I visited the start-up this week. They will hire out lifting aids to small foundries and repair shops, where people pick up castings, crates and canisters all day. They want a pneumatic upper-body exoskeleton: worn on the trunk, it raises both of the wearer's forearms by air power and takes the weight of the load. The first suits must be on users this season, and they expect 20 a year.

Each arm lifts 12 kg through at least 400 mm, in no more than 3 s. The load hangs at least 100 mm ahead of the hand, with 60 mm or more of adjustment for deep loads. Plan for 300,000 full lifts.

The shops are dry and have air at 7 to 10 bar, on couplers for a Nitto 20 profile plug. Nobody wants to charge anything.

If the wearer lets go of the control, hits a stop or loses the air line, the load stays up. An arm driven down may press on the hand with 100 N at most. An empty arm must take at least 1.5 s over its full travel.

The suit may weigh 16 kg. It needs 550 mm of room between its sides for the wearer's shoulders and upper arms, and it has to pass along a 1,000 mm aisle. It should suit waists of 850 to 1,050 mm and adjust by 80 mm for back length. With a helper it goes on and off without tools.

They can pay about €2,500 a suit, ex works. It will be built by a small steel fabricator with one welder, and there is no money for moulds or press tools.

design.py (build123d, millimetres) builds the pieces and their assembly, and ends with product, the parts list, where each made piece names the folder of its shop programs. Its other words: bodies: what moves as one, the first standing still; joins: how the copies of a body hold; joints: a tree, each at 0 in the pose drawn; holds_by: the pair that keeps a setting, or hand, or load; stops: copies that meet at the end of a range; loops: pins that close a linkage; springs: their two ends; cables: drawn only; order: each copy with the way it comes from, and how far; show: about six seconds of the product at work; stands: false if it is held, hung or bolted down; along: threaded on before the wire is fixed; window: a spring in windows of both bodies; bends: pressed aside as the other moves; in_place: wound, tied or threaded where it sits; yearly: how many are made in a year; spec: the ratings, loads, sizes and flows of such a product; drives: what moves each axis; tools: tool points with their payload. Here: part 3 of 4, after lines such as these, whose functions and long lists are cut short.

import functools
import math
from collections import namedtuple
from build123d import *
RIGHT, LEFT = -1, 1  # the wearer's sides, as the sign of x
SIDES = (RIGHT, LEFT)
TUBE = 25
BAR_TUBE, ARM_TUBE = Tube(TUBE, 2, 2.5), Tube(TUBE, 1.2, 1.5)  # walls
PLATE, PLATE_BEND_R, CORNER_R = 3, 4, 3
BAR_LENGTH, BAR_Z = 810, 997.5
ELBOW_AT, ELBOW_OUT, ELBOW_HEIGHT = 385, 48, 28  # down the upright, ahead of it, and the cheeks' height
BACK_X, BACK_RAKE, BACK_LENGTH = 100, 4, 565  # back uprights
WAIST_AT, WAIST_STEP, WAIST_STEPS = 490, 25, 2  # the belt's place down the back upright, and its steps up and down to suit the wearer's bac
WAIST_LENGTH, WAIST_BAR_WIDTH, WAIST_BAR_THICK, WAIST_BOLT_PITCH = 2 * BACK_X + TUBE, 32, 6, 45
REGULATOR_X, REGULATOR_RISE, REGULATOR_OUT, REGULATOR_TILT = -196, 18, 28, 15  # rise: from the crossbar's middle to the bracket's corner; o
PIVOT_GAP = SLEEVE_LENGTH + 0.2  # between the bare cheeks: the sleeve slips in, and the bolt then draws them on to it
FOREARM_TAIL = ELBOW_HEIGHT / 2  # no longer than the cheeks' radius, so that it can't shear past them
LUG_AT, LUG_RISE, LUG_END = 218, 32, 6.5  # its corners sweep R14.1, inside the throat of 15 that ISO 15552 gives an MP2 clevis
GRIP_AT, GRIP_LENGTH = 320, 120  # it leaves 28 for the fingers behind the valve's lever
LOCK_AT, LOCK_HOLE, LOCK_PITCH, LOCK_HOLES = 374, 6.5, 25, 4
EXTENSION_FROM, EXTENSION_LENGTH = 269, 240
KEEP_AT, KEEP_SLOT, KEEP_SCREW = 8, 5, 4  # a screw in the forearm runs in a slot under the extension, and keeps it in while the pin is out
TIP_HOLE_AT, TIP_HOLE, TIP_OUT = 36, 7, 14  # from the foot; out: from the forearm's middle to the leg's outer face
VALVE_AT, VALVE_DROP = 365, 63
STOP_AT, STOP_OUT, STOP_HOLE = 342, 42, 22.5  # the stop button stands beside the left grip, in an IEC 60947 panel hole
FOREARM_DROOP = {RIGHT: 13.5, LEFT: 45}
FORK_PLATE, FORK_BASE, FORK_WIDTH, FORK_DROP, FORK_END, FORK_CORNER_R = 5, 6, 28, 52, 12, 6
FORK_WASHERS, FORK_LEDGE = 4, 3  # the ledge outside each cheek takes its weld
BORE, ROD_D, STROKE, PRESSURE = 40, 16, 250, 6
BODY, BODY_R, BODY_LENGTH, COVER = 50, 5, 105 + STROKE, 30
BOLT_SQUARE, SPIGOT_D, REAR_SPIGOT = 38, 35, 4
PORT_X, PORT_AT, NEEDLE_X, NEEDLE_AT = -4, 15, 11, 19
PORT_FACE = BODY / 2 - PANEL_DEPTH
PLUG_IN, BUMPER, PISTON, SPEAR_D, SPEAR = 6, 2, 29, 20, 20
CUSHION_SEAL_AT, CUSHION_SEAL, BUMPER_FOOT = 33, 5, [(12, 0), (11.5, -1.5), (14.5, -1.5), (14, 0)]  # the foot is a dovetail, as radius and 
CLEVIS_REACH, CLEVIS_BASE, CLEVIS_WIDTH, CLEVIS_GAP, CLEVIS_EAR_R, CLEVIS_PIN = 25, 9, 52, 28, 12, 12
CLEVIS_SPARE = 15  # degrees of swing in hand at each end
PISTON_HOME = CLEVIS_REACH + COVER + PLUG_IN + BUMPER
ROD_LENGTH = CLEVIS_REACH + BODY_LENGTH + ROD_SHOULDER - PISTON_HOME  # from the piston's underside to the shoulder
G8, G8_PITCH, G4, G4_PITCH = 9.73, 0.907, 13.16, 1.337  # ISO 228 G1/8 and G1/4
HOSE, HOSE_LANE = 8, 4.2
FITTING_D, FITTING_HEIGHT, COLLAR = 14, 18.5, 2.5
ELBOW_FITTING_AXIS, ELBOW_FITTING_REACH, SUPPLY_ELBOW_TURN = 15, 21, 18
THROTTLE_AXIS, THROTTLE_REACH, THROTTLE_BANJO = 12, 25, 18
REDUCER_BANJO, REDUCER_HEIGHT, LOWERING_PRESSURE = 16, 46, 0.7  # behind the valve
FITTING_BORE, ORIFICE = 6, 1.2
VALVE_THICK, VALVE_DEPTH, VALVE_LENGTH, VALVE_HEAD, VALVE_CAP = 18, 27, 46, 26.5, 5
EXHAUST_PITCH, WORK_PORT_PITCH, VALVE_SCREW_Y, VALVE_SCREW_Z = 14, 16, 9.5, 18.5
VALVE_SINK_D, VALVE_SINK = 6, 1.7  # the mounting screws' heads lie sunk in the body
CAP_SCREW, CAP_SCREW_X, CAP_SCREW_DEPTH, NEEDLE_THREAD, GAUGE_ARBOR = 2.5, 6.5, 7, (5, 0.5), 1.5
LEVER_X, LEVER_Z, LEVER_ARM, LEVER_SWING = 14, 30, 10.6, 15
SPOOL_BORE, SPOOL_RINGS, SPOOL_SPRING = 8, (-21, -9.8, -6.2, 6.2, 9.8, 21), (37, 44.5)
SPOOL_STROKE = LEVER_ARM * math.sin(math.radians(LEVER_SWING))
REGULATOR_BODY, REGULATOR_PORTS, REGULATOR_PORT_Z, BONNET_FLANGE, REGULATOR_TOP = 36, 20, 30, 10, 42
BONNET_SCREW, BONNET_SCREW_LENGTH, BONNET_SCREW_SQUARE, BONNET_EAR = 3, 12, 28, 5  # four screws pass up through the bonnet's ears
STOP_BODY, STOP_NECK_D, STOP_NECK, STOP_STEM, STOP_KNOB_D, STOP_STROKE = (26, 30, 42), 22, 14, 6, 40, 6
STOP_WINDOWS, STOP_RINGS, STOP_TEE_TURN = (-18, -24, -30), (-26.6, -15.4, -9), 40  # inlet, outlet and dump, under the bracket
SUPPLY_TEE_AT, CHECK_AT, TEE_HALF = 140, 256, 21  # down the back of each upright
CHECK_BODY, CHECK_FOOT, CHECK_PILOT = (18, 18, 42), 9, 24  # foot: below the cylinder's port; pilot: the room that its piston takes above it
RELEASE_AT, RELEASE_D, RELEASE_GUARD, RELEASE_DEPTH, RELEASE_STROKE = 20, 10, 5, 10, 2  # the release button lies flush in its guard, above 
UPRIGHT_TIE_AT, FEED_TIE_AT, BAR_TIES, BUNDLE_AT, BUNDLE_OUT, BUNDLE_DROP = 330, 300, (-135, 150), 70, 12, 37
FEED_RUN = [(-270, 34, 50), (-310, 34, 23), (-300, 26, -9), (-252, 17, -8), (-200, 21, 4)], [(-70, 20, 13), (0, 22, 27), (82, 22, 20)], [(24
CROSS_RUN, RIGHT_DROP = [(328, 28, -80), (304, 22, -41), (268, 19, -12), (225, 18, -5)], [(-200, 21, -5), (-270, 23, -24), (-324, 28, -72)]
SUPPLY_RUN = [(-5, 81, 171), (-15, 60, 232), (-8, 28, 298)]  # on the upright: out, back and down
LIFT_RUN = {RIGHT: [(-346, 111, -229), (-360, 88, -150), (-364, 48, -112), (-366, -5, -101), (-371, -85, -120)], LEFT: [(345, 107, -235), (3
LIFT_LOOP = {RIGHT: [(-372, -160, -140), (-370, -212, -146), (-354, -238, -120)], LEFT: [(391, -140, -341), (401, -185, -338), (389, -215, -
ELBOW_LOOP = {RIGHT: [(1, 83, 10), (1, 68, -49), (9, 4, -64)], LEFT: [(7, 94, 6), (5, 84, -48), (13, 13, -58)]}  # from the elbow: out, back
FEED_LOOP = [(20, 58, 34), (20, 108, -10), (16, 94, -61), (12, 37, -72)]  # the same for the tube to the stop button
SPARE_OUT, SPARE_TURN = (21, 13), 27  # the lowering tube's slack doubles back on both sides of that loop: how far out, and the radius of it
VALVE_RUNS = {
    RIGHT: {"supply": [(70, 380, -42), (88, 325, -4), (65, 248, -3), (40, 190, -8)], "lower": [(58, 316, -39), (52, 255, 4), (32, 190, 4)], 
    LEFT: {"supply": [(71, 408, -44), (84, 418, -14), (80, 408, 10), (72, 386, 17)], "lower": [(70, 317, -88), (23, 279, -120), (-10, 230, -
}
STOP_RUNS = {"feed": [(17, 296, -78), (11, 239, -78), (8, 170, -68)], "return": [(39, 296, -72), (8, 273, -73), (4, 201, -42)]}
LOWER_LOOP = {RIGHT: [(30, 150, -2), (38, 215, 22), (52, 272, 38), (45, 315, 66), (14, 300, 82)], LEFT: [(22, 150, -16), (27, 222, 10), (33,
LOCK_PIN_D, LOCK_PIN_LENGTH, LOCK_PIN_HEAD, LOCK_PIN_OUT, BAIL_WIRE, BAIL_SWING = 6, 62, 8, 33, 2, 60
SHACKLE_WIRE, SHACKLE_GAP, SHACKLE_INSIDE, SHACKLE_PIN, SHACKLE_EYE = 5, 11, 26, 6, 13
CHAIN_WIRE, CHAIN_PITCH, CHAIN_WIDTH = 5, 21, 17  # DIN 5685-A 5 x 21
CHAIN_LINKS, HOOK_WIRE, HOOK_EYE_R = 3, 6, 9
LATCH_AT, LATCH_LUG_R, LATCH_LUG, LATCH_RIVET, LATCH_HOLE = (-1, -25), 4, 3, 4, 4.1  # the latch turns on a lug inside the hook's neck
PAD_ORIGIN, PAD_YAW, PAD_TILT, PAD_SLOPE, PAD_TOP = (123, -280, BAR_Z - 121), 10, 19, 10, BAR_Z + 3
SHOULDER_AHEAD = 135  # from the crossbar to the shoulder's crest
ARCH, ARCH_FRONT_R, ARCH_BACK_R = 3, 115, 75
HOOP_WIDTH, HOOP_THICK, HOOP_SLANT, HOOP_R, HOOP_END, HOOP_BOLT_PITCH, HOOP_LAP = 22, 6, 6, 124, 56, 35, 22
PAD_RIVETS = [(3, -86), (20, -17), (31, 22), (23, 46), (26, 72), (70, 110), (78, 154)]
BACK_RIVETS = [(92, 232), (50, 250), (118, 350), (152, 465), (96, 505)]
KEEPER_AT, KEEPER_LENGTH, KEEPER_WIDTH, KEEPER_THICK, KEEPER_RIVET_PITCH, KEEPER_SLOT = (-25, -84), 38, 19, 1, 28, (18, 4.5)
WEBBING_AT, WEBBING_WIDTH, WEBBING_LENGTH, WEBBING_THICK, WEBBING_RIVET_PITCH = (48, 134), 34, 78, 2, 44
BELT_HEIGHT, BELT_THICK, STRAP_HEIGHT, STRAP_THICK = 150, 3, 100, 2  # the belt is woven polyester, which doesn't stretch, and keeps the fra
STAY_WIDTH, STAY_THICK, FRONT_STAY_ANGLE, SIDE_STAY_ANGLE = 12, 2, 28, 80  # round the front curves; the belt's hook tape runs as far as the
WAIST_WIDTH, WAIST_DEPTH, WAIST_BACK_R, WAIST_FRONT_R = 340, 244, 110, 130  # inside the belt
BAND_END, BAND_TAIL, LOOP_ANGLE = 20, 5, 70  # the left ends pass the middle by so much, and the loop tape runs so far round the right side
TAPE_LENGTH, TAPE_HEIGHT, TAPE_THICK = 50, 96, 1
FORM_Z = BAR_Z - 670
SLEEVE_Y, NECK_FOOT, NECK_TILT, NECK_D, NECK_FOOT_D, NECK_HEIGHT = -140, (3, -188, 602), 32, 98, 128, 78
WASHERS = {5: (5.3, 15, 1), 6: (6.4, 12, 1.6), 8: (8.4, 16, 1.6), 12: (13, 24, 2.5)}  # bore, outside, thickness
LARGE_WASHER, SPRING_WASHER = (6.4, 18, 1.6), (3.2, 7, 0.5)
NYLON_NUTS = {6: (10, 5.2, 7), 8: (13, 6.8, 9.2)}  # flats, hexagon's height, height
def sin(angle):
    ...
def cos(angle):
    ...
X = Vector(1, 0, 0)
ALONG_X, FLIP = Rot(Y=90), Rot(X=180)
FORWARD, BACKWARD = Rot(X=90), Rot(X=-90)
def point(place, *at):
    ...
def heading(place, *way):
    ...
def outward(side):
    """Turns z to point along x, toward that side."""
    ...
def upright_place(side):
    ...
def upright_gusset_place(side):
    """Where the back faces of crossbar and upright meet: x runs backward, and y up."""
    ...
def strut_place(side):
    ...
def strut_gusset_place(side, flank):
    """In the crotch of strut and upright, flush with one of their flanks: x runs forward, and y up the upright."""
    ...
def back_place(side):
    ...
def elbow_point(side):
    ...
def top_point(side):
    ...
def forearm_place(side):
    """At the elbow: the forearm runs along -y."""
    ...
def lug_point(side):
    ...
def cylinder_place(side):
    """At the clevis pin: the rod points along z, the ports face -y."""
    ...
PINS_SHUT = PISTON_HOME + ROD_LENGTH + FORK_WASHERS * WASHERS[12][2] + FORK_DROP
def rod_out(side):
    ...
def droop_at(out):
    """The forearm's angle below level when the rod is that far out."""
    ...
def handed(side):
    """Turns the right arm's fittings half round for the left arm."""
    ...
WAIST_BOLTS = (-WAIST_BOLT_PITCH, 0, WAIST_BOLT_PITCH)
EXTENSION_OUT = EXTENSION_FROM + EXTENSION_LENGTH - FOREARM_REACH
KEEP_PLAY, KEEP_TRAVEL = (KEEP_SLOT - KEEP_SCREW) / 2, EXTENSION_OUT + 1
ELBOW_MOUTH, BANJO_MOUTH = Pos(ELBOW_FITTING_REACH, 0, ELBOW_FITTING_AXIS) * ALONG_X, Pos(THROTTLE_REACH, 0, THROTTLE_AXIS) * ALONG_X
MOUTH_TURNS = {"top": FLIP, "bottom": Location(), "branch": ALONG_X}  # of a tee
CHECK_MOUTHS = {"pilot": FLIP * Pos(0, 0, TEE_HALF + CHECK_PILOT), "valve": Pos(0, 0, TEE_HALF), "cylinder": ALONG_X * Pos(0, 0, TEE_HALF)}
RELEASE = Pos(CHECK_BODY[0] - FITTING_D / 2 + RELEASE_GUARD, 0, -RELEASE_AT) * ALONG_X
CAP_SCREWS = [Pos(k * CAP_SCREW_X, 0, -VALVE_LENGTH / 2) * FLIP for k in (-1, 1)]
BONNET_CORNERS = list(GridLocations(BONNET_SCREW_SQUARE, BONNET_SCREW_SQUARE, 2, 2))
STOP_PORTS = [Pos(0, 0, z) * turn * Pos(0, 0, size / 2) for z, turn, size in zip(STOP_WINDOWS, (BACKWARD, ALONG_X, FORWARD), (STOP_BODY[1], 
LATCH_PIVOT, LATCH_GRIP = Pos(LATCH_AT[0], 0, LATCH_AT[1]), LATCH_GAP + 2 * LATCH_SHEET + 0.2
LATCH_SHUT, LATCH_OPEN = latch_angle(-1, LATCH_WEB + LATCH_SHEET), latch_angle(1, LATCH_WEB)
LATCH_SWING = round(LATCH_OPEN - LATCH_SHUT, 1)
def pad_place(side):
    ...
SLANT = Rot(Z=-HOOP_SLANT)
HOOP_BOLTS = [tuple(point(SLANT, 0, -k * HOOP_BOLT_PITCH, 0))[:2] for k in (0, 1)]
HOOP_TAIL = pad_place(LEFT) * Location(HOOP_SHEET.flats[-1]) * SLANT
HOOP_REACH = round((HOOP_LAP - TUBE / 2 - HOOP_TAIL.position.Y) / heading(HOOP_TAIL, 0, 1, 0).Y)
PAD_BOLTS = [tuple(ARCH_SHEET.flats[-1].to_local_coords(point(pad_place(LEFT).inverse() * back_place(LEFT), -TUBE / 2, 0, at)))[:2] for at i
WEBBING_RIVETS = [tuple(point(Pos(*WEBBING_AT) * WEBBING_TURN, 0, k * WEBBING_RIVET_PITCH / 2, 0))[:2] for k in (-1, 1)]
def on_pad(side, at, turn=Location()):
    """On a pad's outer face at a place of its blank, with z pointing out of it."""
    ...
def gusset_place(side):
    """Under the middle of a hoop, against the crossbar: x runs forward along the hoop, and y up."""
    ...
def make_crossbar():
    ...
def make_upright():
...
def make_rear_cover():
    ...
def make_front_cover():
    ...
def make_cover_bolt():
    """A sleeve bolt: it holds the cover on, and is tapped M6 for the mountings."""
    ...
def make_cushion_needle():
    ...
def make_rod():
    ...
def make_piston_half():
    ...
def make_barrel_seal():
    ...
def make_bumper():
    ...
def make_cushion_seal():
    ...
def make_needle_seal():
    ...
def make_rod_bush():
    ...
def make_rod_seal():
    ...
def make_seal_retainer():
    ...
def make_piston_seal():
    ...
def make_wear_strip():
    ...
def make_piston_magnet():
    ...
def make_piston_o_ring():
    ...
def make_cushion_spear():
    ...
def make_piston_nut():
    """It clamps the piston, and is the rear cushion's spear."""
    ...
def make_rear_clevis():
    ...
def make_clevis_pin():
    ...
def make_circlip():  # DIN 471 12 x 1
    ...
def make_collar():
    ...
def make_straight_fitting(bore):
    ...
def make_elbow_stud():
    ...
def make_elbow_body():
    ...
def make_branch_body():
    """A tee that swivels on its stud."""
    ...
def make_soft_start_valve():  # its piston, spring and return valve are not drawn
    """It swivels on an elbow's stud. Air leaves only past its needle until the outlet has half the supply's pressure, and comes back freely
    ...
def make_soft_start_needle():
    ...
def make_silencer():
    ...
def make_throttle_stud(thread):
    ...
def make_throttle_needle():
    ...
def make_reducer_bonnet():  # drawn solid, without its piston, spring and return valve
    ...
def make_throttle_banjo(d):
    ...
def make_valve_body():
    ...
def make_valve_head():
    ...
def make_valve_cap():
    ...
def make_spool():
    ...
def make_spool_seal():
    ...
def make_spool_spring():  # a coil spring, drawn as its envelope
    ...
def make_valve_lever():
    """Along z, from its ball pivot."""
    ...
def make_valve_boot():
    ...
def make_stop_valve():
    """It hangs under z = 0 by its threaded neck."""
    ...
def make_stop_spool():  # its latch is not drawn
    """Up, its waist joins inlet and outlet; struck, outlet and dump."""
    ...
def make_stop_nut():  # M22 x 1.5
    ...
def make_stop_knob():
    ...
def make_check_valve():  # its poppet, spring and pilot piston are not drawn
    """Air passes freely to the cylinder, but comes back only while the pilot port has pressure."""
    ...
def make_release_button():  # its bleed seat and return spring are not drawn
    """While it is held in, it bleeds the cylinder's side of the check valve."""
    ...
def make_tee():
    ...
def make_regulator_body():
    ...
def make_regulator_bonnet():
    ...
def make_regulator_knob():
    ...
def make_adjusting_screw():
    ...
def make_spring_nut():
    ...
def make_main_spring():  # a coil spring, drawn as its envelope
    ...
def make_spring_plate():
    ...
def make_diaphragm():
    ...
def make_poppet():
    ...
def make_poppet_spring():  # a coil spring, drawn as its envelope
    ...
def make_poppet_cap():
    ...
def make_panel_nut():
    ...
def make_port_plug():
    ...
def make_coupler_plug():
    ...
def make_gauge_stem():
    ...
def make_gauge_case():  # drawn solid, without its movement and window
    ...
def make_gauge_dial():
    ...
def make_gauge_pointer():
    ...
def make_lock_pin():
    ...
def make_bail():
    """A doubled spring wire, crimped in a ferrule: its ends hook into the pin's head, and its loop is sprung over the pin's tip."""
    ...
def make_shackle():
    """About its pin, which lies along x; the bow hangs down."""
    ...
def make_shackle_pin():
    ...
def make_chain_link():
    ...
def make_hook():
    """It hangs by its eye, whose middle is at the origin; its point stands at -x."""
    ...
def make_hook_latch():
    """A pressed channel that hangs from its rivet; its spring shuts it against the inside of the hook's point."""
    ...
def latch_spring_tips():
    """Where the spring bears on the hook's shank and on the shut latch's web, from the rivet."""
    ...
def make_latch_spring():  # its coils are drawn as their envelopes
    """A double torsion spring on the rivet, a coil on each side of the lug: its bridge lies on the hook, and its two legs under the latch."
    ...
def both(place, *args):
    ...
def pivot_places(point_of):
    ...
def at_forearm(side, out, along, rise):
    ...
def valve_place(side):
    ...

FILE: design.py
def lever_place(side):
    return valve_place(side) * handed(side) * Pos(LEVER_X, 0, LEVER_Z) * ALONG_X


def valve_port(side, port):
    """The seat of the supply, lift or lower fitting, with x the way its tube leaves."""
    if port == "supply":
        return valve_place(side) * Pos(0, -VALVE_DEPTH / 2, 0) * FORWARD * Rot(Z=90 - side * (90 - SUPPLY_ELBOW_TURN))
    return valve_place(side) * Pos(0, VALVE_DEPTH / 2, WORK_PORT_PITCH / 2 * (1 if port == "lower" else -1)) * BACKWARD * Rot(Z=90 - side * 90)


def valve_mouth(side, port):
    return valve_port(side, port) * (ELBOW_MOUTH if port in ELBOW_PORTS else BANJO_MOUTH)


def cover_places(side):
    return [cylinder_place(side) * Pos(0, 0, CLEVIS_REACH), cylinder_place(side) * Pos(0, 0, CLEVIS_REACH + BODY_LENGTH) * Rot(Y=180)]


def cover_face(side, front, x, at):
    return cylinder_place(side) * Pos(x, -PORT_FACE, CLEVIS_REACH + (BODY_LENGTH - at if front else at)) * FORWARD


def throttle_place(side):
    return cover_face(side, True, PORT_X, PORT_AT) * Rot(Z=-90)


def throttle_mouth(side):
    return throttle_place(side) * BANJO_MOUTH


def rod_place(side, z=0):
    return cylinder_place(side) * Pos(0, 0, PISTON_HOME + rod_out(side) + z)


def piston_halves(side):
    return [rod_place(side), rod_place(side, PISTON) * FLIP]


def fork_place(side):
    return cylinder_place(side) * Pos(0, 0, PINS_SHUT + rod_out(side))


def lock_place(side):
    return at_forearm(side, -LOCK_PIN_OUT, LOCK_AT, 0) * handed(side) * ALONG_X


def tip_place(side):
    return at_forearm(side, 0, EXTENSION_FROM + EXTENSION_LENGTH, 0) * FORWARD * handed(side)


def shackle_place(side, drop=0):
    return Pos(point(tip_place(side), PLATE / 2 - TIP_OUT, 0, TIP_HOLE_AT)) * Pos(0, 0, -drop) * handed(side)


def hook_place(side):
    return shackle_place(side, SHACKLE_INSIDE + CHAIN_LINKS * CHAIN_PITCH + HOOK_EYE_R - HOOK_WIRE / 2)


def latch_place(side):
    return hook_place(side) * LATCH_PIVOT * Rot(Y=-LATCH_SHUT)


def inline_place(side, at):
    """Of a tee or a check valve on the back of an upright."""
    return upright_place(side) * Pos((TUBE + FITTING_D) / 2, 0, at)


def inline_mouth(side, at, way):
    return inline_place(side, at) * MOUTH_TURNS[way] * Pos(0, 0, TEE_HALF)

def check_mouth(side, port):
    return inline_place(side, CHECK_AT) * CHECK_MOUTHS[port]


def release_place(side):
    return inline_place(side, CHECK_AT) * RELEASE


REGULATOR = Pos(REGULATOR_X, (TUBE + PLATE) / 2, BAR_Z + REGULATOR_RISE) * Rot(X=REGULATOR_TILT) * Pos(0, REGULATOR_OUT, PLATE / 2)
INLET, OUTLET, GAUGE_PORT, SPARE_PORT = (REGULATOR * Pos(0, 0, REGULATOR_PORT_Z) * turn * Pos(0, 0, REGULATOR_PORTS) for turn in (outward(1), outward(-1), BACKWARD * Rot(Z=180), FORWARD))
STOP = at_forearm(LEFT, STOP_OUT, STOP_AT, TUBE / 2)
STOP_INLET, STOP_OUTLET, STOP_DUMP = (STOP * port * Rot(Z=turn) for port, turn in zip(STOP_PORTS, (90, 90 - STOP_TEE_TURN, 0)))
STOP_IN, STOP_BACK, STOP_AHEAD = STOP_INLET * ELBOW_MOUTH, STOP_OUTLET * ELBOW_MOUTH, STOP_OUTLET * Rot(Z=180) * ELBOW_MOUTH
WAIST_BAR = Pos(0, 0, BAR_Z - TUBE / 2) * Rot(X=-BACK_RAKE) * Pos(0, -TUBE / 2 - WAIST_BAR_THICK, -WAIST_AT) * BACKWARD
WAIST = WAIST_BAR * Pos(0, 0, -STRAP_THICK - BELT_THICK) * FORWARD
BELT_FRONT = WAIST * Pos(0, -WAIST_DEPTH, 0) * FORWARD
FORM = Pos(0, 0, FORM_Z)
NECK = FORM * Pos(NECK_FOOT) * Rot(X=NECK_TILT)
SHOULDER = point(HOOP_TAIL, 0, HOOP_REACH - HOOP_LAP - SHOULDER_AHEAD, -HOOP_THICK)
HOSE_BACK = TUBE / 2 + HOSE / 2 + 0.3
PAD_WAY, PAD_TRAVEL = (0, -sin(PAD_SLOPE), -cos(PAD_SLOPE)), 330
ELBOW_PORTS = ("supply", "lift")


# ---------------------------------------------------------------- names, air tubes and steps

ARM = {RIGHT: "right", LEFT: "left"}
CYLINDER_FIXED = {"Barrel": 1, "Rear cover": 1, "Front cover": 1, "Cover bolt": 8, "Barrel seal": 2, "Bumper": 2, "Cushion seal": 2, "Cushion needle": 2, "Needle seal": 2, "Rod bush": 1, "Rod seal": 1, "Seal retainer": 1}
CYLINDER_MOVING = {"Piston rod": 1, "Rear piston half": 1, "Front piston half": 1, "Piston seal": 2, "Wear strip": 1, "Piston magnet": 1, "Piston O ring": 1, "Cushion spear": 1, "Piston nut": 1}
THROTTLE_PARTS = {"Throttle stud": 1, "Throttle needle": 1, "Throttle banjo": 1, "Throttle collar": 1}
VALVE_FIXED = {"Valve body": 1, "Valve head": 1, "Valve cap": 1, "Cap screw": 2, "Spool spring": 1, "Valve boot": 1}
SPOOL_PARTS = {"Spool": 1, "Spool seal": len(SPOOL_RINGS)}
ELBOW_PARTS = {"Elbow stud": 1, "Elbow fitting": 1, "Elbow collar": 1}
SOFT_START_PARTS = {"Soft start stud": 1, "Soft start valve": 1, "Soft start needle": 1, "Soft start collar": 1}
REDUCER_PARTS = {"Reducer stud": 1, "Reducer bonnet": 1, "Reducer banjo": 1, "Reducer collar": 1}
HOOK_PARTS = {"Hook": 1, "Latch rivet": 1, "Latch spring": 1}
PAD_LAYERS = ("arch", "neck trim", "cap strap", "cushion cover", "cushion foam", "cushion lining", "binding", "neck roll", "neck foam")
PAD_FITTINGS = {"Slot plate": 1, "Slot plate rivet": 2, "Pad strap": 1, "Webbing": 1, "Webbing washer": 2, "Webbing rivet": 2} | dict.fromkeys(("Cushion washer", "Cushion rivet"), len(PAD_RIVETS + BACK_RIVETS))
STOP_SPOOL_PARTS = ["Stop spool-1", *[f"Stop seal-{k + 1}" for k in range(len(STOP_RINGS))]]
STOP_ELBOW_PARTS, BRANCH_PARTS = [f"{name}-3" for name in ELBOW_PARTS], ["Branch stud-1", "Branch fitting-1", "Branch collar-1", "Branch collar-2"]
ONE_ARM_ONLY = {RIGHT: ["Bundle tie-1"], LEFT: ["Wide bundle tie-1", "Stop bracket-1", "Stop valve-1", "Stop nut-1", "Silencer-5", *STOP_ELBOW_PARTS, *BRANCH_PARTS]}
REGULATOR_PARTS = [f"{name}-1" for name in ("Regulator body", "Regulator bonnet", "Regulator knob", "Adjusting screw", "Spring nut", "Main spring", "Spring plate", "Diaphragm", "Poppet", "Poppet spring", "Poppet cap")] + [f"Bonnet screw-{k + 1}" for k in range(len(BONNET_CORNERS))]
GAUGE_PARTS = [f"Gauge {name}-1" for name in ("stem", "case", "dial", "pointer")]


def own(side, name, count=1, skip=0):
    """One arm's copies of a piece; the right arm's come first."""
    return [f"{name}-{skip + (count if side == LEFT else 0) + k + 1}" for k in range(count)]


def one(side, name, skip=0):
    return own(side, name, 1, skip)[0]


def kit(side, counts):
    return [copy for name, count in counts.items() for copy in own(side, name, count)]


def numbered(name, first, last):
    return [f"{name}-{k}" for k in range(first, last + 1)]


def xyz(vector):
    return [round(v, 4) for v in Vector(vector)]


def put(copies, way=None, travel=None):
    step = {"put": [copies] if isinstance(copies, str) else copies}
    return step | ({"from": xyz(way), "travel": travel} if travel else {})


def hose(*stations):
    """An air tube through its stations: a body with a place, where it runs along z, or with a point."""
    spots = [at.position if isinstance(at, Location) else Vector(at) for _, at in stations]
    legs = [(b - a).normalized() for a, b in zip(spots, spots[1:])]
    through = []
    for (body, at), spot, before, after in zip(stations, spots, legs[:1] + legs, legs + legs[-1:]):
        way = (before + after).normalized()
        if isinstance(at, Location):
            way = heading(at, 0, 0, math.copysign(1, heading(at, 0, 0, 1).dot(way)))
        through.append([body, xyz(spot), xyz(way)])
    return {"d": HOSE, "finish": "#1478e6 plastic", "through": through}


def plugged(body, mouth):
    """A tube's end in a push-in fitting, from the inside out."""
    return [(body, mouth * Pos(0, 0, z)) for z in (-10, COLLAR + 2)]


def on_frame(*spots, body="frame"):
    return [(body, Vector(spot) + (0, 0, BAR_Z)) for spot in spots]


def on_forearm(side, *spots):
    """Stations as out, along and rise."""
    return [(f"{ARM[side]} forearm", at_forearm(side, *spot).position) for spot in spots]


def in_bundle(side, out, rise):
    return [(f"{ARM[side]} forearm", at_forearm(side, BUNDLE_OUT + out * HOSE_LANE, BUNDLE_AT, rise * HOSE_LANE - BUNDLE_DROP) * FORWARD)]


def on_upright(side, out):
    return [("frame", upright_place(side) * Pos(HOSE_BACK, side * out * HOSE_LANE, UPRIGHT_TIE_AT))]


def behind_upright(side, *spots):
    """Stations as out, back and down."""
    return [("frame", point(upright_place(side), back, side * out, down)) for out, back, down in spots]


def on_crossbar(x, rise):
    return [("frame", Pos(x, HOSE_BACK, BAR_Z + rise * HOSE_LANE) * ALONG_X)]


def at_elbow(side, *spots):
    """Stations as out, back and up."""
    return [("frame", elbow_point(side) + Vector(side * out, back, up)) for out, back, up in spots]


def round_elbow(side, lane):
    """The slack loop behind and under the elbow, from the upright to the bundle."""
    return at_elbow(side, *[(out + lane * HOSE_LANE, back, up) for out, back, up in ELBOW_LOOP[side]])


def spare_loop(side):
    (out, back, up), *lower = ELBOW_LOOP[side]
    legs = [[(out + k * SPARE_TURN, back, up), *[(x + k * aside, y, z) for (x, y, z), aside in zip(lower, SPARE_OUT)]] for k in (1, -1)]
    turn = [(out + SPARE_TURN * cos(angle), back, up + SPARE_TURN * sin(angle)) for angle in (45, 90, 135)]
    return at_elbow(side, *legs[0][::-1], *turn, *legs[1])


def from_valve(side, port):
    return plugged(f"{ARM[side]} forearm", valve_mouth(side, port)) + on_forearm(side, *VALVE_RUNS[side][port])


def from_stop(mouth, run):
    return plugged("left forearm", mouth) + on_forearm(LEFT, *STOP_RUNS[run])


def from_inline(side, at, way):
    return plugged("frame", inline_mouth(side, at, way))


def from_check(side, port):
    return plugged("frame", check_mouth(side, port))


def feed_hose():
    crossbar = on_frame(*FEED_RUN[0]) + on_crossbar(BAR_TIES[0], 1) + on_frame(*FEED_RUN[1]) + on_crossbar(BAR_TIES[1], 1) + on_frame(*FEED_RUN[2])
    tied = ("frame", upright_place(LEFT) * Pos(0, HOSE_BACK, FEED_TIE_AT))
    return hose(*plugged("frame", OUTLET * Pos(0, 0, FITTING_HEIGHT)), *crossbar, tied, *at_elbow(LEFT, *FEED_LOOP), *in_bundle(LEFT, 0, -3), *from_stop(STOP_IN, "feed")[::-1])


def left_valve_hose():
    return hose(*from_valve(LEFT, "supply"), *plugged("left forearm", STOP_AHEAD)[::-1])


def cross_hose():
    crossbar = on_frame(*CROSS_RUN) + on_crossbar(BAR_TIES[1], -1) + on_crossbar(BAR_TIES[0], -1) + on_frame(*RIGHT_DROP)
    return hose(*from_inline(LEFT, SUPPLY_TEE_AT, "top"), *crossbar, *from_inline(RIGHT, SUPPLY_TEE_AT, "top")[::-1])


def supply_hose(side):
    end = from_stop(STOP_BACK, "return") if side == LEFT else from_valve(side, "supply")
    return hose(*from_inline(side, SUPPLY_TEE_AT, "branch"), *behind_upright(side, *SUPPLY_RUN), *on_upright(side, -1), *round_elbow(side, -1), *in_bundle(side, -1, -1), *end[::-1])


def pilot_hose(side):
    return hose(*from_inline(side, SUPPLY_TEE_AT, "bottom"), *from_check(side, "pilot")[::-1])


def lift_hose(side):
    return hose(*from_valve(side, "lift"), *in_bundle(side, 1, -1), *round_elbow(side, 1)[::-1], *on_upright(side, 1), *from_check(side, "valve")[::-1])


def throttle_hose(side):
    cylinder = f"{ARM[side]} cylinder"
    return hose(*from_check(side, "cylinder"), *on_frame(*LIFT_RUN[side]), *on_frame(*LIFT_LOOP[side], body=cylinder), *plugged(cylinder, throttle_mouth(side))[::-1])


def lower_hose(side):
    port = plugged(f"{ARM[side]} cylinder", cover_face(side, False, PORT_X, PORT_AT) * Pos(0, 0, FITTING_HEIGHT))
    return hose(*from_valve(side, "lower"), *in_bundle(side, 1, 1), *spare_loop(side), *in_bundle(side, -1, 1), *on_forearm(side, *LOWER_LOOP[side]), *port[::-1])


def arm_bodies(side):
    arm = ARM[side]
    return {
        f"{arm} forearm": kit(side, {"Forearm": 1, "Lug": 1, "Grip": 1, "Grip plug": 1, "Valve plate": 1, "Pivot boss": 1, "Bush": 2, "Valve screw": 2, "Valve washer": 2, "Valve nut": 2, "Silencer": 2, "Keep screw": 1} | VALVE_FIXED | ELBOW_PARTS | SOFT_START_PARTS | REDUCER_PARTS) + own(side, "Pivot boss", 1, 4) + own(side, "Bush", 2, 8) + ONE_ARM_ONLY[side],
        f"{arm} cylinder": kit(side, CYLINDER_FIXED | THROTTLE_PARTS | {"Rear clevis": 1, "Clevis screw": 4, "Clevis pin": 1, "Circlip": 2, "Orifice fitting": 1, "Orifice collar": 1}),
        f"{arm} rod": kit(side, CYLINDER_MOVING | {"Fork base": 1, "Fork cheek": 2, "Rod washer": FORK_WASHERS, "Rod nut": 1, "Fork bolt": 1, "Fork washer": 1, "Fork nut": 1}) + own(side, "Pivot sleeve", 1, 2),
        f"{arm} extension": kit(side, {"Extension": 1, "Tip": 1}),
        f"{arm} lock pin": own(side, "Lock pin"),
        f"{arm} bail": own(side, "Bail"),
        f"{arm} chain": kit(side, {"Shackle": 1, "Shackle pin": 1, "Chain link": CHAIN_LINKS} | HOOK_PARTS),
        f"{arm} latch": own(side, "Hook latch"),
        f"{arm} lever": own(side, "Valve lever"),
        f"{arm} spool": kit(side, SPOOL_PARTS),
        f"{arm} release": own(side, "Release button"),
    }


def arm_joints(side):
    arm, lift, droop = ARM[side], [-1, 0, 0], FOREARM_DROOP[side]
    forearm, valve = forearm_place(side), valve_place(side)
    return [
        {"name": f"{arm} elbow", "type": "hinge", "on": "frame", "moves": f"{arm} forearm", "at": xyz(elbow_point(side)), "axis": lift, "range": [round(droop - droop_at(STROKE), 2), round(droop - droop_at(0), 2)]},
        {"name": f"{arm} clevis", "type": "hinge", "on": f"{arm} forearm", "moves": f"{arm} cylinder", "at": xyz(lug_point(side)), "axis": lift, "range": [round(droop_at(0) - droop - CLEVIS_SPARE), round(droop_at(STROKE) - droop + CLEVIS_SPARE)]},
        {"name": f"{arm} stroke", "type": "slide", "on": f"{arm} cylinder", "moves": f"{arm} rod", "at": xyz(rod_place(side).position), "axis": xyz(heading(cylinder_place(side), 0, 0, 1)), "range": [round(-rod_out(side), 2), round(STROKE - rod_out(side), 2)]},
        {"name": f"{arm} lock", "type": "slide", "on": f"{arm} forearm", "moves": f"{arm} lock pin", "at": xyz(lock_place(side).position), "axis": [-side, 0, 0], "range": [0, LOCK_PIN_LENGTH], "comes_out": True, "after": {f"{arm} bail": BAIL_SWING}, "holds_by": [one(side, "Bail"), one(side, "Valve plate")]},
        {"name": f"{arm} bail", "type": "hinge", "on": f"{arm} lock pin", "moves": f"{arm} bail", "at": xyz(point(lock_place(side), 0, 0, LOCK_PIN_HEAD / 2)), "axis": xyz(heading(lock_place(side), 0, 1, 0)), "range": [0, BAIL_SWING], "holds_by": [one(side, "Bail"), one(side, "Lock pin")]},
        {"name": f"{arm} reach", "type": "slide", "on": f"{arm} forearm", "moves": f"{arm} extension", "at": xyz(at_forearm(side, 0, LOCK_AT, 0).position), "axis": xyz(heading(forearm, 0, -1, 0)), "range": [-EXTENSION_OUT, KEEP_PLAY], "after": {f"{arm} bail": BAIL_SWING, f"{arm} lock": LOCK_PIN_LENGTH}, "holds_by": [one(side, "Lock pin"), one(side, "Extension")]},
        {"name": f"{arm} shackle", "type": "hinge", "on": f"{arm} extension", "moves": f"{arm} chain", "at": xyz(shackle_place(side).position), "axis": lift, "slack": True},
        {"name": f"{arm} latch", "type": "hinge", "on": f"{arm} chain", "moves": f"{arm} latch", "at": xyz(latch_place(side).position), "axis": xyz(heading(latch_place(side), 0, -1, 0)), "range": [0, LATCH_SWING]},
        {"name": f"{arm} lever", "type": "hinge", "on": f"{arm} forearm", "moves": f"{arm} lever", "at": xyz(lever_place(side).position), "axis": xyz(heading(valve, 0, side, 0)), "range": [-LEVER_SWING, LEVER_SWING]},
        {"name": f"{arm} spool", "type": "slide", "on": f"{arm} forearm", "moves": f"{arm} spool", "at": xyz(valve.position), "axis": xyz(heading(valve, 0, 0, 1)), "range": [round(-SPOOL_STROKE, 2), round(SPOOL_STROKE, 2)]},
        {"name": f"{arm} release", "type": "slide", "on": "frame", "moves": f"{arm} release", "at": xyz(release_place(side).position), "axis": xyz(heading(release_place(side), 0, 0, -1)), "range": [0, RELEASE_STROKE]},
    ]


def latch_spring(side):
    on_hook, on_latch = (xyz(point(hook_place(side) * LATCH_PIVOT, *tip)) for tip in latch_spring_tips())
    return {"copy": one(side, "Latch spring"), "from": [f"{ARM[side]} chain", on_hook], "to": [f"{ARM[side]} latch", on_latch]}


def arm_joins(side):
    """The welds are MIG fillets, laid in a jig. They run all round, but the fork's cheeks are welded outside only and the valve plate along its top and ends,
    which leaves the corners bare for the rod nut's socket and the valve's head. The strut gussets are welded outside and round their toes.
    The bosses are TIG welded, dressed flush and then reamed. All is coated before the bushes go in."""
    upright, strut, base, forearm, lug, back = (one(side, name) for name in ("Upright", "Strut", "Elbow base", "Forearm", "Lug", "Back upright"))
    elbow_boss, top_boss, lug_boss = (one(side, "Pivot boss", skip) for skip in (0, 2, 4))
    tee, check, hoop, gusset = one(side, "Tee"), one(side, "Check valve"), f"{ARM[side].title()} hoop-1", one(side, "Hoop gusset")
    welds = [(upright, "Crossbar-1"), (strut, upright), (base, upright), (back, "Crossbar-1"), (hoop, "Crossbar-1"), (gusset, hoop), (gusset, "Crossbar-1"), (one(side, "Tip"), one(side, "Extension"))]
    welds += [(one(side, "Upright gusset"), tube) for tube in (upright, "Crossbar-1")]
    welds += [(plate, tube) for plate in own(side, "Strut gusset", 2) for tube in (strut, upright, "Crossbar-1")]
    welds += [(cheek, base) for cheek in own(side, "Elbow cheek", 2)] + [(cheek, one(side, "Fork base")) for cheek in own(side, "Fork cheek", 2)]
    welds += [(one(side, name), forearm) for name in ("Lug", "Grip", "Valve plate")] + [(elbow_boss, forearm), (top_boss, strut), (lug_boss, lug)]
    return (
        [[*pair, "weld"] for pair in welds]
        + [[bush, boss, "press"] for skip, boss in ((0, elbow_boss), (4, top_boss), (8, lug_boss)) for bush in own(side, "Bush", 2, skip)]
        + [[one(side, "Grip plug"), one(side, "Grip"), "press"], [one(side, "Back plug"), back, "press"], [own(side, "Chain link", CHAIN_LINKS)[0], one(side, "Shackle"), "linked"]]
        + [[one(side, "Shackle pin"), one(side, "Shackle"), "glue"]]  # threadlocker, as the tip turns on this pin at each lift
        + [[one(side, "Elbow fitting"), one(side, "Elbow stud"), "press"], [one(side, "Soft start valve"), one(side, "Soft start stud"), "press"]]  # their maker snaps them together so that they swivel
        + [[one(side, "Valve boot"), one(side, "Valve head"), "press"], [one(side, "Frame tie"), upright, "tie"]]
        + [[tie, held, "tie"] for tie, fitting in zip(own(side, "Valve tie", 3), (tee, check, check)) for held in (fitting, upright)]
    )


def forearm_steps(side):
    place, out = forearm_place(side), X * side
    ahead, up = heading(place, 0, -1, 0), heading(place, 0, 0, 1)
    bushes = own(side, "Bush", 2) + own(side, "Bush", 2, 8)
    valve = [
        put(kit(side, VALVE_FIXED | SPOOL_PARTS | {"Valve lever": 1})),
        put(kit(side, ELBOW_PARTS), ahead, 10),  # while a spanner still reaches its stud, which is left with its flats toward the exhaust ports
        put(own(side, "Silencer", 2), ahead, 10),
        put(kit(side, SOFT_START_PARTS), -ahead, 10),
        put(kit(side, REDUCER_PARTS), -ahead, 10),
    ]
    return [
        put(own(side, "Forearm")),
        put(own(side, "Pivot boss"), out, 30),
        put(own(side, "Lug"), up, 10),
        put(own(side, "Pivot boss", 1, 4), out, 30),
        put(own(side, "Grip"), -up, 10),
        put(own(side, "Valve plate"), out, 10),
        *([put("Stop bracket-1", up, 10)] if side == LEFT else []),
        put(bushes[::2], -X, 12),
        put(bushes[1::2], X, 12),
        put(own(side, "Pivot sleeve"), out, 30),
        put(own(side, "Grip plug"), -out, 20),
        *(stop_steps() if side == LEFT else []),
        {"group": f"{ARM[side]} valve", "steps": valve},
        put(f"@{ARM[side]} valve", -up, 90),
        put(own(side, "Valve screw", 2), -out, 30),
        put(own(side, "Valve washer", 2), out, 10),
        put(own(side, "Valve nut", 2), out, 10),  # with threadlocker
    ]


def cylinder_steps(side):
    along, front = heading(cylinder_place(side), 0, 0, 1), heading(cylinder_place(side), 0, -1, 0)
    fork = [put(own(side, "Fork base")), put(own(side, "Fork cheek", 2), along, 10)]
    return [
        put(kit(side, CYLINDER_FIXED | CYLINDER_MOVING)),
        put(own(side, "Rear clevis"), -along, 10),
        put(own(side, "Clevis screw", 4), -along, 25),  # 7 N m, with threadlocker
        put(kit(side, {"Orifice fitting": 1, "Orifice collar": 1}), front, 10),
        put(kit(side, THROTTLE_PARTS), front, 10),
        *[put(washer, along, 30) for washer in own(side, "Rod washer", FORK_WASHERS)],
        {"group": f"{ARM[side]} fork", "steps": fork},
        put(f"@{ARM[side]} fork", along, 20),
        put(own(side, "Rod nut"), along, 65),
    ]


def stop_steps():
    up = heading(STOP, 0, 0, 1)
    fittings = [put(parts, heading(port, 0, 0, 1), 10) for parts, port in ((STOP_ELBOW_PARTS, STOP_INLET), (BRANCH_PARTS, STOP_OUTLET), ("Silencer-5", STOP_DUMP))]
    return [
        {"group": "stop valve", "steps": [put(["Stop valve-1", *STOP_SPOOL_PARTS]), *fittings]},
        put("@stop valve", -up, 40),
        put("Stop nut-1", up, 30),
        put("Stop knob-1", up, 10),
    ]


def belt_steps():
    up, ahead = heading(WAIST, 0, 0, 1), heading(WAIST, 0, -1, 0)
    layers = [put(copy, up, BELT_HEIGHT) for copy in ("Belt loop tape-1", "Belt hook tape-1", numbered("Belt stay", 1, len(STAYS)), "Belt strap-1", "Strap loop tape-1", "Hook tape-1")]
    return [
        put("Waist bar-1", ahead, 10),
        put(numbered("Spacer", 5, 6), -ahead, 30),
        *bolt_steps(numbered("Waist bolt", 1, 2), 9, ahead, 50),
        {"group": "belt", "steps": [put("Belt-1"), *layers, put("Pull tab-1", ahead, 10)]},
        put("@belt", ahead, 20),
        {"group": "belt clamp", "steps": [put("Belt clamp-1"), put(numbered("Belt stud", 1, 3), ahead, 30), put("Lumbar pad-1", ahead, 10)]},
        put("@belt clamp", ahead, 30),
        *[put(numbered(name, 11, 13), -ahead, 15) for name in ("Washer M6", "Nut M6")],
    ]


def bolt_steps(bolts, first_nut, inward, travel):
    """M6 bolts from the wearer's side, with washers and nuts outside."""
    return [put(bolts, inward, travel), *[put(numbered(name, first_nut, first_nut + len(bolts) - 1), -inward, 15) for name in ("Washer M6", "Nut M6")]]


def arm_steps(side):
    arm, out, ahead = ARM[side], X * side, heading(forearm_place(side), 0, -1, 0)
    chest, back = (-heading(on_pad(side, at), 0, 0, 1) for at in (HOOP_BOLTS[0], PAD_BOLTS[0]))
    first = 1 if side == RIGHT else 3
    return [
        put([f"{arm.title()} {name}-1" for name in PAD_LAYERS] + kit(side, PAD_FITTINGS), PAD_WAY, PAD_TRAVEL),  # its four bolt holes are marked from the frame and drilled, and its cushion punched for their heads
        put(own(side, "Pad washer", 2), chest, 25),
        *bolt_steps(own(side, "Hoop bolt", 2), first, chest, 40),
        put(own(side, "Pad washer", 2, 4), back, 25),
        put(own(side, "Spacer", 2), -back, 30),
        *bolt_steps(own(side, "Pad bolt", 2), first + 4, back, 60),
        {"group": f"{arm} forearm", "steps": forearm_steps(side)},
        put(f"@{arm} forearm", ahead, 60),
        put(own(side, "Elbow bolt"), -out, 50),
        put(own(side, "Elbow nut"), out, 15),  # 6 N m against the sleeve, like the fork's nut
        {"group": f"{arm} actuator", "steps": cylinder_steps(side)},
        put(f"@{arm} actuator", heading(cylinder_place(side), 0, -1, 0), 60),
        put(own(side, "Fork bolt"), out, 55),
        put(own(side, "Fork washer"), -out, 15),
        put(own(side, "Fork nut"), -out, 15),
        put(own(side, "Clevis pin"), out, 65),
        *[put(clip, X * k, 10) for clip, k in zip(own(side, "Circlip", 2), SIDES)],
        {"group": f"{arm} extension", "steps": [put(own(side, "Extension")), put(own(side, "Tip"), ahead, 10)]},
        put(f"@{arm} extension", ahead, 130),
        put(own(side, "Keep screw"), heading(forearm_place(side), 0, 0, -1), 10),  # with threadlocker
        put(kit(side, {"Lock pin": 1, "Bail": 1}), -out, 70),
        put(own(side, "Shackle"), (0, 0, -1), 30),
        *[{"put": [link], "in_place": "threaded"} for link in own(side, "Chain link", CHAIN_LINKS)],  # the chain comes welded, with its hook; only its first link is slipped on to the shackle
        {"put": kit(side, HOOK_PARTS | {"Hook latch": 1}), "in_place": "threaded"},
        put(own(side, "Shackle pin"), -out, 30),
        *[put(kit(side, parts), (0, 1, 0), 20) for parts in ({"Tee": 1, "Tee collar": 3}, {"Check valve": 1, "Check collar": 3, "Release button": 1})],
    ]


def levers_at(way):
    """Up lifts, down lowers."""
    return {"move": {f"{ARM[side]} lever": way * LEVER_SWING for side in SIDES}, "seconds": 0.3}


def arms_at(droop, seconds):
    """Both forearms that far below level, with the chains plumb."""
    return {"move": {f"{ARM[side]} {joint}": k * (FOREARM_DROOP[side] - droop) for side in SIDES for joint, k in (("elbow", 1), ("shackle", -1))}, "seconds": seconds}


def air(inlet, outlet, joint, opened, shut):
    return {"of": "air", "bar": PRESSURE, "in": xyz(point(inlet, 0, 0, -2)), "out": xyz(point(outlet, 0, 0, -2)), "open": {joint: opened}, "shut": {joint: shut}}


def made(folder, material, finish, **more):
    return {"folder": folder, "material": material, "finish": finish, **more}


def bought(name, material, finish, grams, **more):
    return {"bought": name, "material": material, "finish": finish, "grams": grams, **more}


def unit(name, parts):
    """The parts of one bought unit: material, finish, grams and threads of each."""
    return {part: bought(name, *values[:3], **({"threads": values[3:]} if values[3:] else {})) for part, values in parts.items()}


def thread(male, d, pitch, place, length):
    """From a place, down its z."""
    return {"male": male, "d": d, "pitch": pitch, "from": xyz(place.position), "to": xyz(point(place, 0, 0, -length))}


if __name__ == "__main__":
    upright, strut, back_upright, elbow_base, elbow_cheek = make_upright(), make_strut(), make_back_upright(), make_elbow_base(), make_elbow_cheek()
    boss, sleeve, bush = make_pivot_boss(), make_pivot_sleeve(), make_bush()
    forearm, lug, grip, valve_plate, extension, tip = make_forearm(), make_lug(), make_grip(), make_valve_plate(), make_extension(), make_tip()
    fork_base, fork_cheek, slot_plate, pad_strap, webbing, tape = make_fork_base(), make_fork_cheek(), make_slot_plate(), make_pad_strap(), make_webbing(), make_hook_tape()
    washer = {d: ring(*sizes) for d, sizes in WASHERS.items()}
    nut = {d: make_nylon_nut(d) for d in NYLON_NUTS}
    large_washer, collar, piston_half, plug, elbow_stud = ring(*LARGE_WASHER), make_collar(), make_piston_half(), make_tube_plug(), make_elbow_stud()
    pivots = pivot_places(elbow_point) + pivot_places(top_point) + pivot_places(lug_point)
    elbow_bolts = [Pos(elbow_point(side)) * outward(-side) * Pos(0, 0, PIVOT_GAP / 2 + PLATE) for side in SIDES]
    elbow_nuts = [Pos(elbow_point(side)) * outward(side) * Pos(0, 0, PIVOT_GAP / 2 + PLATE) for side in SIDES]
    fork_bolts = [fork_place(side) * outward(side) * Pos(0, 0, PIVOT_GAP / 2 + FORK_PLATE) for side in SIDES]
    fork_nuts = [fork_place(side) * outward(-side) * Pos(0, 0, PIVOT_GAP / 2 + FORK_PLATE) for side in SIDES]
    hoop_bolts = [on_pad(side, at) for side in SIDES for at in HOOP_BOLTS]
    pad_bolts = [on_pad(side, at) for side in SIDES for at in PAD_BOLTS]
    waist_bolts, belt_studs = ([WAIST_BAR * Pos(x, 0, 0) for x in row] for row in ((-BACK_X, BACK_X), WAIST_BOLTS))
    spacers = [at * Pos(0, 0, TUBE) for at in pad_bolts] + [at * Pos(0, 0, WAIST_BAR_THICK + TUBE) for at in waist_bolts]
    m6_nuts = [at * Pos(0, 0, HOOP_THICK) for at in hoop_bolts] + spacers + [at * Pos(0, 0, WAIST_BAR_THICK) for at in belt_studs]
    under_arch = Pos(0, 0, -ARCH) * FLIP
    webbing_rivets = [on_pad(side, at) * Pos(0, 0, WEBBING_THICK) for side in SIDES for at in WEBBING_RIVETS]
    cushion_rivets = [on_pad(side, at) for side in SIDES for at in PAD_RIVETS + BACK_RIVETS]
    valve_screws = [(side, valve_place(side) * Pos(0, VALVE_SCREW_Y, k * VALVE_SCREW_Z)) for side in SIDES for k in (-1, 1)]
    valve_nuts = [at * outward(side) * Pos(0, 0, VALVE_THICK / 2 + PLATE) for side, at in valve_screws]
    covers = cover_places(RIGHT) + cover_places(LEFT)
    needles = [cover_face(side, front, NEEDLE_X, NEEDLE_AT) for side in SIDES for front in (False, True)]
    corners = list(GridLocations(BOLT_SQUARE, BOLT_SQUARE, 2, 2))
    halves = piston_halves(RIGHT) + piston_halves(LEFT)
    rear_ports = both(cover_face, False, PORT_X, PORT_AT)
    elbows, soft_starts = both(valve_port, "supply") + [STOP_INLET], both(valve_port, "lift")
    frame_ties = [upright_place(side) * Pos(0, 0, UPRIGHT_TIE_AT) for side in SIDES] + [Pos(x, 0, BAR_Z) * ALONG_X * Rot(Z=90) for x in BAR_TIES] + [upright_place(LEFT) * Pos(0, 0, FEED_TIE_AT) * Rot(Z=90) * FLIP]
    bundle, (right_bundle, left_bundle) = 2 * HOSE_LANE + HOSE + 0.4, both(at_forearm, BUNDLE_OUT, BUNDLE_AT, -BUNDLE_DROP)
    on_lap = BELT_FRONT * Pos(TAPE_LENGTH / 2 - BAND_END, 0, BELT_THICK + STAY_THICK)
    hose_pair = [(HOSE_BACK, k * HOSE_LANE, HOSE + 0.6) for k in (-1, 1)]

    def copies(piece, places, offset=Location()):
        return [place * offset * piece for place in places]

    assembly = Compound(children=[
        Pos(-BAR_LENGTH / 2, 0, BAR_Z) * ALONG_X * make_crossbar(),  # Crossbar-1
        *copies(upright, both(upright_place)),  # Upright
        *copies(make_upright_gusset(), both(upright_gusset_place)),  # Upright gusset
        *copies(strut, both(strut_place)),  # Strut
        *copies(make_strut_gusset(), [strut_gusset_place(side, flank) for side in SIDES for flank in SIDES]),  # Strut gusset
        *copies(back_upright, both(back_place)),  # Back upright
        *copies(plug, both(back_place), Pos(0, 0, BACK_LENGTH)),  # Back plug
        WAIST_BAR * make_waist_bar(),  # Waist bar-1
        pad_place(RIGHT) * make_right_hoop(),  # Right hoop-1
        pad_place(LEFT) * make_left_hoop(),  # Left hoop-1
        *copies(make_hoop_gusset(), both(gusset_place)),  # Hoop gusset
        *copies(elbow_base, both(upright_place), Pos(-TUBE / 2, 0, ELBOW_AT) * outward(-1)),  # Elbow base

        *copies(elbow_cheek, [upright_place(side) * Pos(-ELBOW_OUT, 0, ELBOW_AT) * turn for side in SIDES for turn in (FORWARD, BACKWARD)], Pos(0, 0, PIVOT_GAP / 2)),  # Elbow cheek
        REGULATOR * make_regulator_bracket(),  # Regulator bracket-1
        *copies(boss, pivots),  # Pivot boss
        *copies(bush, [at * turn for at in pivots for turn in (FLIP, Location())], Pos(0, 0, TUBE / 2)),  # Bush
        *copies(sleeve, pivots[:4]),  # Pivot sleeve
        *copies(make_button_screw(8, 45), elbow_bolts),  # Elbow bolt
        *copies(nut[8], elbow_nuts),  # Elbow nut
        *copies(forearm, both(at_forearm, 0, -FOREARM_TAIL, 0), FORWARD),  # Forearm
        *copies(lug, both(at_forearm, 0, LUG_AT, TUBE / 2)),  # Lug
        *copies(grip, [at_forearm(side, TUBE / 2, GRIP_AT, -TUBE) * outward(-side) for side in SIDES]),  # Grip
        *copies(plug, [at_forearm(side, TUBE / 2 - GRIP_LENGTH, GRIP_AT, -TUBE) * outward(-side) for side in SIDES]),  # Grip plug
        *copies(valve_plate, [at_forearm(side, (TUBE + PLATE) / 2, VALVE_AT, -VALVE_DROP) for side in SIDES], Rot(Z=-90) * FORWARD * Pos(0, 0, -PLATE / 2)),  # Valve plate
        STOP * make_stop_bracket(),  # Stop bracket-1
        *copies(extension, both(at_forearm, 0, EXTENSION_FROM, 0), FORWARD),  # Extension
        *copies(make_button_screw(KEEP_SCREW, 5), both(at_forearm, 0, EXTENSION_FROM + KEEP_AT, -TUBE / 2), FLIP),  # Keep screw
        *copies(tip, both(tip_place)),  # Tip
        *copies(make_lock_pin(), both(lock_place)),  # Lock pin
        *copies(make_bail(), both(lock_place)),  # Bail
        *copies(make_shackle(), both(shackle_place)),  # Shackle
        *copies(make_shackle_pin(), both(shackle_place), ALONG_X * Rot(Z=40)),  # Shackle pin
        *copies(make_chain_link(), [shackle_place(side, SHACKLE_INSIDE + (k + 0.5) * CHAIN_PITCH) * Rot(Z=90 * (k + 1)) for side in SIDES for k in range(CHAIN_LINKS)]),  # Chain link
        *copies(make_hook(), both(hook_place)),  # Hook
        *copies(make_hook_latch(), both(latch_place)),  # Hook latch
        *copies(make_rivet(LATCH_RIVET, LATCH_GRIP), both(latch_place), FORWARD * Pos(0, 0, LATCH_GRIP / 2)),  # Latch rivet
        *copies(make_latch_spring(), both(hook_place), LATCH_PIVOT),  # Latch spring
        *copies(fork_base, both(fork_place), Pos(0, 0, -FORK_DROP)),  # Fork base
        *copies(fork_cheek, [fork_place(side) * ALONG_X * turn for side in SIDES for turn in (FLIP, Location())], Pos(0, 0, PIVOT_GAP / 2)),  # Fork cheek
        *copies(washer[12], [rod_place(side, ROD_LENGTH + k * WASHERS[12][2]) for side in SIDES for k in range(FORK_WASHERS)]),  # Rod washer
        *copies(make_rod_nut(), both(fork_place), Pos(0, 0, FORK_BASE - FORK_DROP) * Rot(Z=30)),  # Rod nut
        *copies(make_button_screw(8, 50), fork_bolts),  # Fork bolt
        *copies(washer[8], fork_nuts),  # Fork washer
        *copies(nut[8], fork_nuts, Pos(0, 0, WASHERS[8][2])),  # Fork nut
        *copies(make_barrel(), covers[::2], Pos(0, 0, COVER)),  # Barrel
        *copies(make_rear_cover(), covers[::2]),  # Rear cover
        *copies(make_front_cover(), covers[1::2]),  # Front cover
        *copies(make_cover_bolt(), [at * corner for at in covers for corner in corners]),  # Cover bolt
        *copies(make_barrel_seal(), covers, Pos(0, 0, COVER + 2.55)),  # Barrel seal
        *copies(make_bumper(), covers, Pos(0, 0, COVER + PLUG_IN)),  # Bumper
        *copies(make_cushion_seal(), covers, Pos(0, 0, CUSHION_SEAL_AT) * FLIP),  # Cushion seal
        *copies(make_cushion_needle(), needles, Rot(Z=40)),  # Cushion needle
        *copies(make_needle_seal(), needles, Pos(0, 0, -9.3)),  # Needle seal
        *copies(make_rod_bush(), covers[1::2]),  # Rod bush
        *copies(make_rod_seal(), covers[1::2], Pos(0, 0, -10) * FLIP),  # Rod seal
        *copies(make_seal_retainer(), covers[1::2]),  # Seal retainer
        *copies(make_rod(), both(rod_place)),  # Piston rod
        *copies(piston_half, halves[::2]),  # Rear piston half
        *copies(piston_half, halves[1::2]),  # Front piston half
        *copies(make_piston_seal(), halves, Pos(0, 0, 2.6)),  # Piston seal
        *copies(make_wear_strip(), both(rod_place, PISTON / 2)),  # Wear strip
        *copies(make_piston_magnet(), both(rod_place, PISTON / 2)),  # Piston magnet
        *copies(make_piston_o_ring(), both(rod_place, PISTON / 2)),  # Piston O ring
        *copies(make_cushion_spear(), both(rod_place, PISTON)),  # Cushion spear
        *copies(make_piston_nut(), both(rod_place), FLIP),  # Piston nut
        *copies(make_rear_clevis(), both(cylinder_place)),  # Rear clevis
        *copies(make_button_screw(6, 20), [cylinder_place(side) * corner for side in SIDES for corner in corners], Pos(0, 0, CLEVIS_REACH - CLEVIS_BASE) * FLIP),  # Clevis screw
        *copies(make_clevis_pin(), both(cylinder_place), ALONG_X),  # Clevis pin
        *copies(make_circlip(), [cylinder_place(side) * outward(k) for side in SIDES for k in SIDES], Pos(0, 0, CLEVIS_WIDTH / 2 + 0.15)),  # Circlip
        *copies(make_straight_fitting(ORIFICE), rear_ports),  # Orifice fitting
        *copies(collar, rear_ports, Pos(0, 0, FITTING_HEIGHT)),  # Orifice collar
        *copies(make_throttle_stud(G4), both(throttle_place)),  # Throttle stud
        *copies(make_throttle_needle(), both(throttle_place)),  # Throttle needle
        *copies(make_throttle_banjo(THROTTLE_BANJO), both(throttle_place)),  # Throttle banjo
        *copies(collar, both(throttle_mouth)),  # Throttle collar
        *copies(make_valve_body(), both(valve_place)),  # Valve body
        *copies(make_valve_head(), [valve_place(side) * handed(side) for side in SIDES]),  # Valve head
        *copies(make_valve_cap(), both(valve_place)),  # Valve cap
        *copies(make_button_screw(CAP_SCREW, 10), [valve_place(side) * at for side in SIDES for at in CAP_SCREWS], Pos(0, 0, VALVE_CAP)),  # Cap screw
        *copies(make_spool(), both(valve_place)),  # Spool
        *copies(make_spool_seal(), [valve_place(side) * Pos(0, 0, z) for side in SIDES for z in SPOOL_RINGS]),  # Spool seal
        *copies(make_spool_spring(), both(valve_place), Pos(0, 0, SPOOL_SPRING[0])),  # Spool spring
        *copies(make_valve_lever(), both(lever_place)),  # Valve lever
        *copies(make_valve_boot(), both(lever_place)),  # Valve boot
        *copies(make_button_screw(3, 25), [at * outward(-side) * Pos(0, 0, VALVE_THICK / 2 - VALVE_SINK) for side, at in valve_screws]),  # Valve screw
        *copies(ring(*SPRING_WASHER), valve_nuts),  # Valve washer
        *copies(make_valve_nut(), valve_nuts, Pos(0, 0, SPRING_WASHER[2])),  # Valve nut
        *copies(make_silencer(), [valve_place(side) * Pos(0, -VALVE_DEPTH / 2, k * EXHAUST_PITCH) * FORWARD for side in SIDES for k in (-1, 1)] + [STOP_DUMP]),  # Silencer
        *copies(elbow_stud, elbows),  # Elbow stud
        *copies(make_elbow_body(), elbows),  # Elbow fitting
        *copies(collar, elbows, ELBOW_MOUTH),  # Elbow collar
        *copies(elbow_stud, soft_starts),  # Soft start stud
        *copies(make_soft_start_valve(), soft_starts),  # Soft start valve
        *copies(make_soft_start_needle(), soft_starts),  # Soft start needle
        *copies(collar, soft_starts, ELBOW_MOUTH),  # Soft start collar
        *copies(make_throttle_stud(G8), both(valve_port, "lower")),  # Reducer stud
        *copies(make_reducer_bonnet(), both(valve_port, "lower")),  # Reducer bonnet
        *copies(make_throttle_banjo(REDUCER_BANJO), both(valve_port, "lower")),  # Reducer banjo
        *copies(collar, both(valve_mouth, "lower")),  # Reducer collar
        REGULATOR * make_regulator_body(),  # Regulator body-1
        REGULATOR * make_regulator_bonnet(),  # Regulator bonnet-1
        *copies(make_button_screw(BONNET_SCREW, BONNET_SCREW_LENGTH), [REGULATOR * corner for corner in BONNET_CORNERS], Pos(0, 0, BONNET_FLANGE - BONNET_EAR) * FLIP),  # Bonnet screw
        REGULATOR * make_regulator_knob(),  # Regulator knob-1
        REGULATOR * make_adjusting_screw(),  # Adjusting screw-1
        REGULATOR * make_spring_nut(),  # Spring nut-1
        REGULATOR * make_main_spring(),  # Main spring-1
        REGULATOR * make_spring_plate(),  # Spring plate-1
        REGULATOR * make_diaphragm(),  # Diaphragm-1
        REGULATOR * make_poppet(),  # Poppet-1
        REGULATOR * make_poppet_spring(),  # Poppet spring-1
        REGULATOR * make_poppet_cap(),  # Poppet cap-1
        REGULATOR * Pos(0, 0, -PLATE) * FLIP * make_panel_nut(),  # Panel nut-1
        SPARE_PORT * make_port_plug(),  # Port plug-1
        INLET * make_coupler_plug(),  # Coupler plug-1
        GAUGE_PORT * make_gauge_stem(),  # Gauge stem-1
        GAUGE_PORT * make_gauge_case(),  # Gauge case-1
        GAUGE_PORT * make_gauge_dial(),  # Gauge dial-1
        GAUGE_PORT * make_gauge_pointer(),  # Gauge pointer-1
        OUTLET * make_straight_fitting(FITTING_BORE),  # Straight fitting-1
        OUTLET * Pos(0, 0, FITTING_HEIGHT) * collar,  # Fitting collar-1
        STOP * make_stop_valve(),  # Stop valve-1
        STOP * make_stop_spool(),  # Stop spool-1
        *copies(make_spool_seal(), [STOP * Pos(0, 0, z) for z in STOP_RINGS]),  # Stop seal
        STOP * Pos(0, 0, PLATE) * make_stop_nut(),  # Stop nut-1
        STOP * Pos(0, 0, STOP_NECK + STOP_STROKE) * make_stop_knob(),  # Stop knob-1
        STOP_OUTLET * elbow_stud,  # Branch stud-1
        STOP_OUTLET * make_branch_body(),  # Branch fitting-1
        *copies(collar, [STOP_BACK, STOP_AHEAD]),  # Branch collar
        *copies(make_tee(), both(inline_place, SUPPLY_TEE_AT)),  # Tee
        *copies(collar, [inline_mouth(side, SUPPLY_TEE_AT, way) for side in SIDES for way in MOUTH_TURNS]),  # Tee collar
        *copies(make_check_valve(), both(inline_place, CHECK_AT)),  # Check valve
        *copies(collar, [check_mouth(side, port) for side in SIDES for port in CHECK_MOUTHS]),  # Check collar
        *copies(make_release_button(), both(release_place)),  # Release button
        *copies(make_tie(TUBE, ARM_TUBE.r, *hose_pair), frame_ties),  # Frame tie
        *copies(make_tie(TUBE, ARM_TUBE.r, ((TUBE + FITTING_D) / 2, 0, FITTING_D)), [upright_place(side) * Pos(0, 0, at) for side in SIDES for at in (SUPPLY_TEE_AT + FITTING_D, CHECK_AT - CHECK_PILOT - FITTING_D, CHECK_AT + FITTING_D)]),  # Valve tie
        right_bundle * FORWARD * make_tie(bundle, HOSE / 2),  # Bundle tie-1
        left_bundle * FORWARD * Rot(Z=-90) * make_tie(bundle, HOSE / 2, (3 * HOSE_LANE, 0, HOSE + 0.6)),  # Wide bundle tie-1
        pad_place(RIGHT) * make_right_arch(),  # Right arch-1
        pad_place(LEFT) * make_left_arch(),  # Left arch-1
        pad_place(RIGHT) * make_right_cushion_cover(),  # Right cushion cover-1
        pad_place(LEFT) * make_left_cushion_cover(),  # Left cushion cover-1
        pad_place(RIGHT) * make_right_cushion_foam(),  # Right cushion foam-1
        pad_place(LEFT) * make_left_cushion_foam(),  # Left cushion foam-1
        pad_place(RIGHT) * make_right_cushion_lining(),  # Right cushion lining-1
        pad_place(LEFT) * make_left_cushion_lining(),  # Left cushion lining-1
        pad_place(RIGHT) * make_right_binding(),  # Right binding-1
        pad_place(LEFT) * make_left_binding(),  # Left binding-1
        pad_place(RIGHT) * make_right_neck_roll(),  # Right neck roll-1
        pad_place(LEFT) * make_left_neck_roll(),  # Left neck roll-1
        pad_place(RIGHT) * make_right_neck_foam(),  # Right neck foam-1
        pad_place(LEFT) * make_left_neck_foam(),  # Left neck foam-1
        pad_place(RIGHT) * make_right_neck_trim(),  # Right neck trim-1
        pad_place(LEFT) * make_left_neck_trim(),  # Left neck trim-1
        pad_place(RIGHT) * make_right_cap_strap(),  # Right cap strap-1
        pad_place(LEFT) * make_left_cap_strap(),  # Left cap strap-1
        *copies(slot_plate, both(on_pad, KEEPER_AT, SLANT)),  # Slot plate
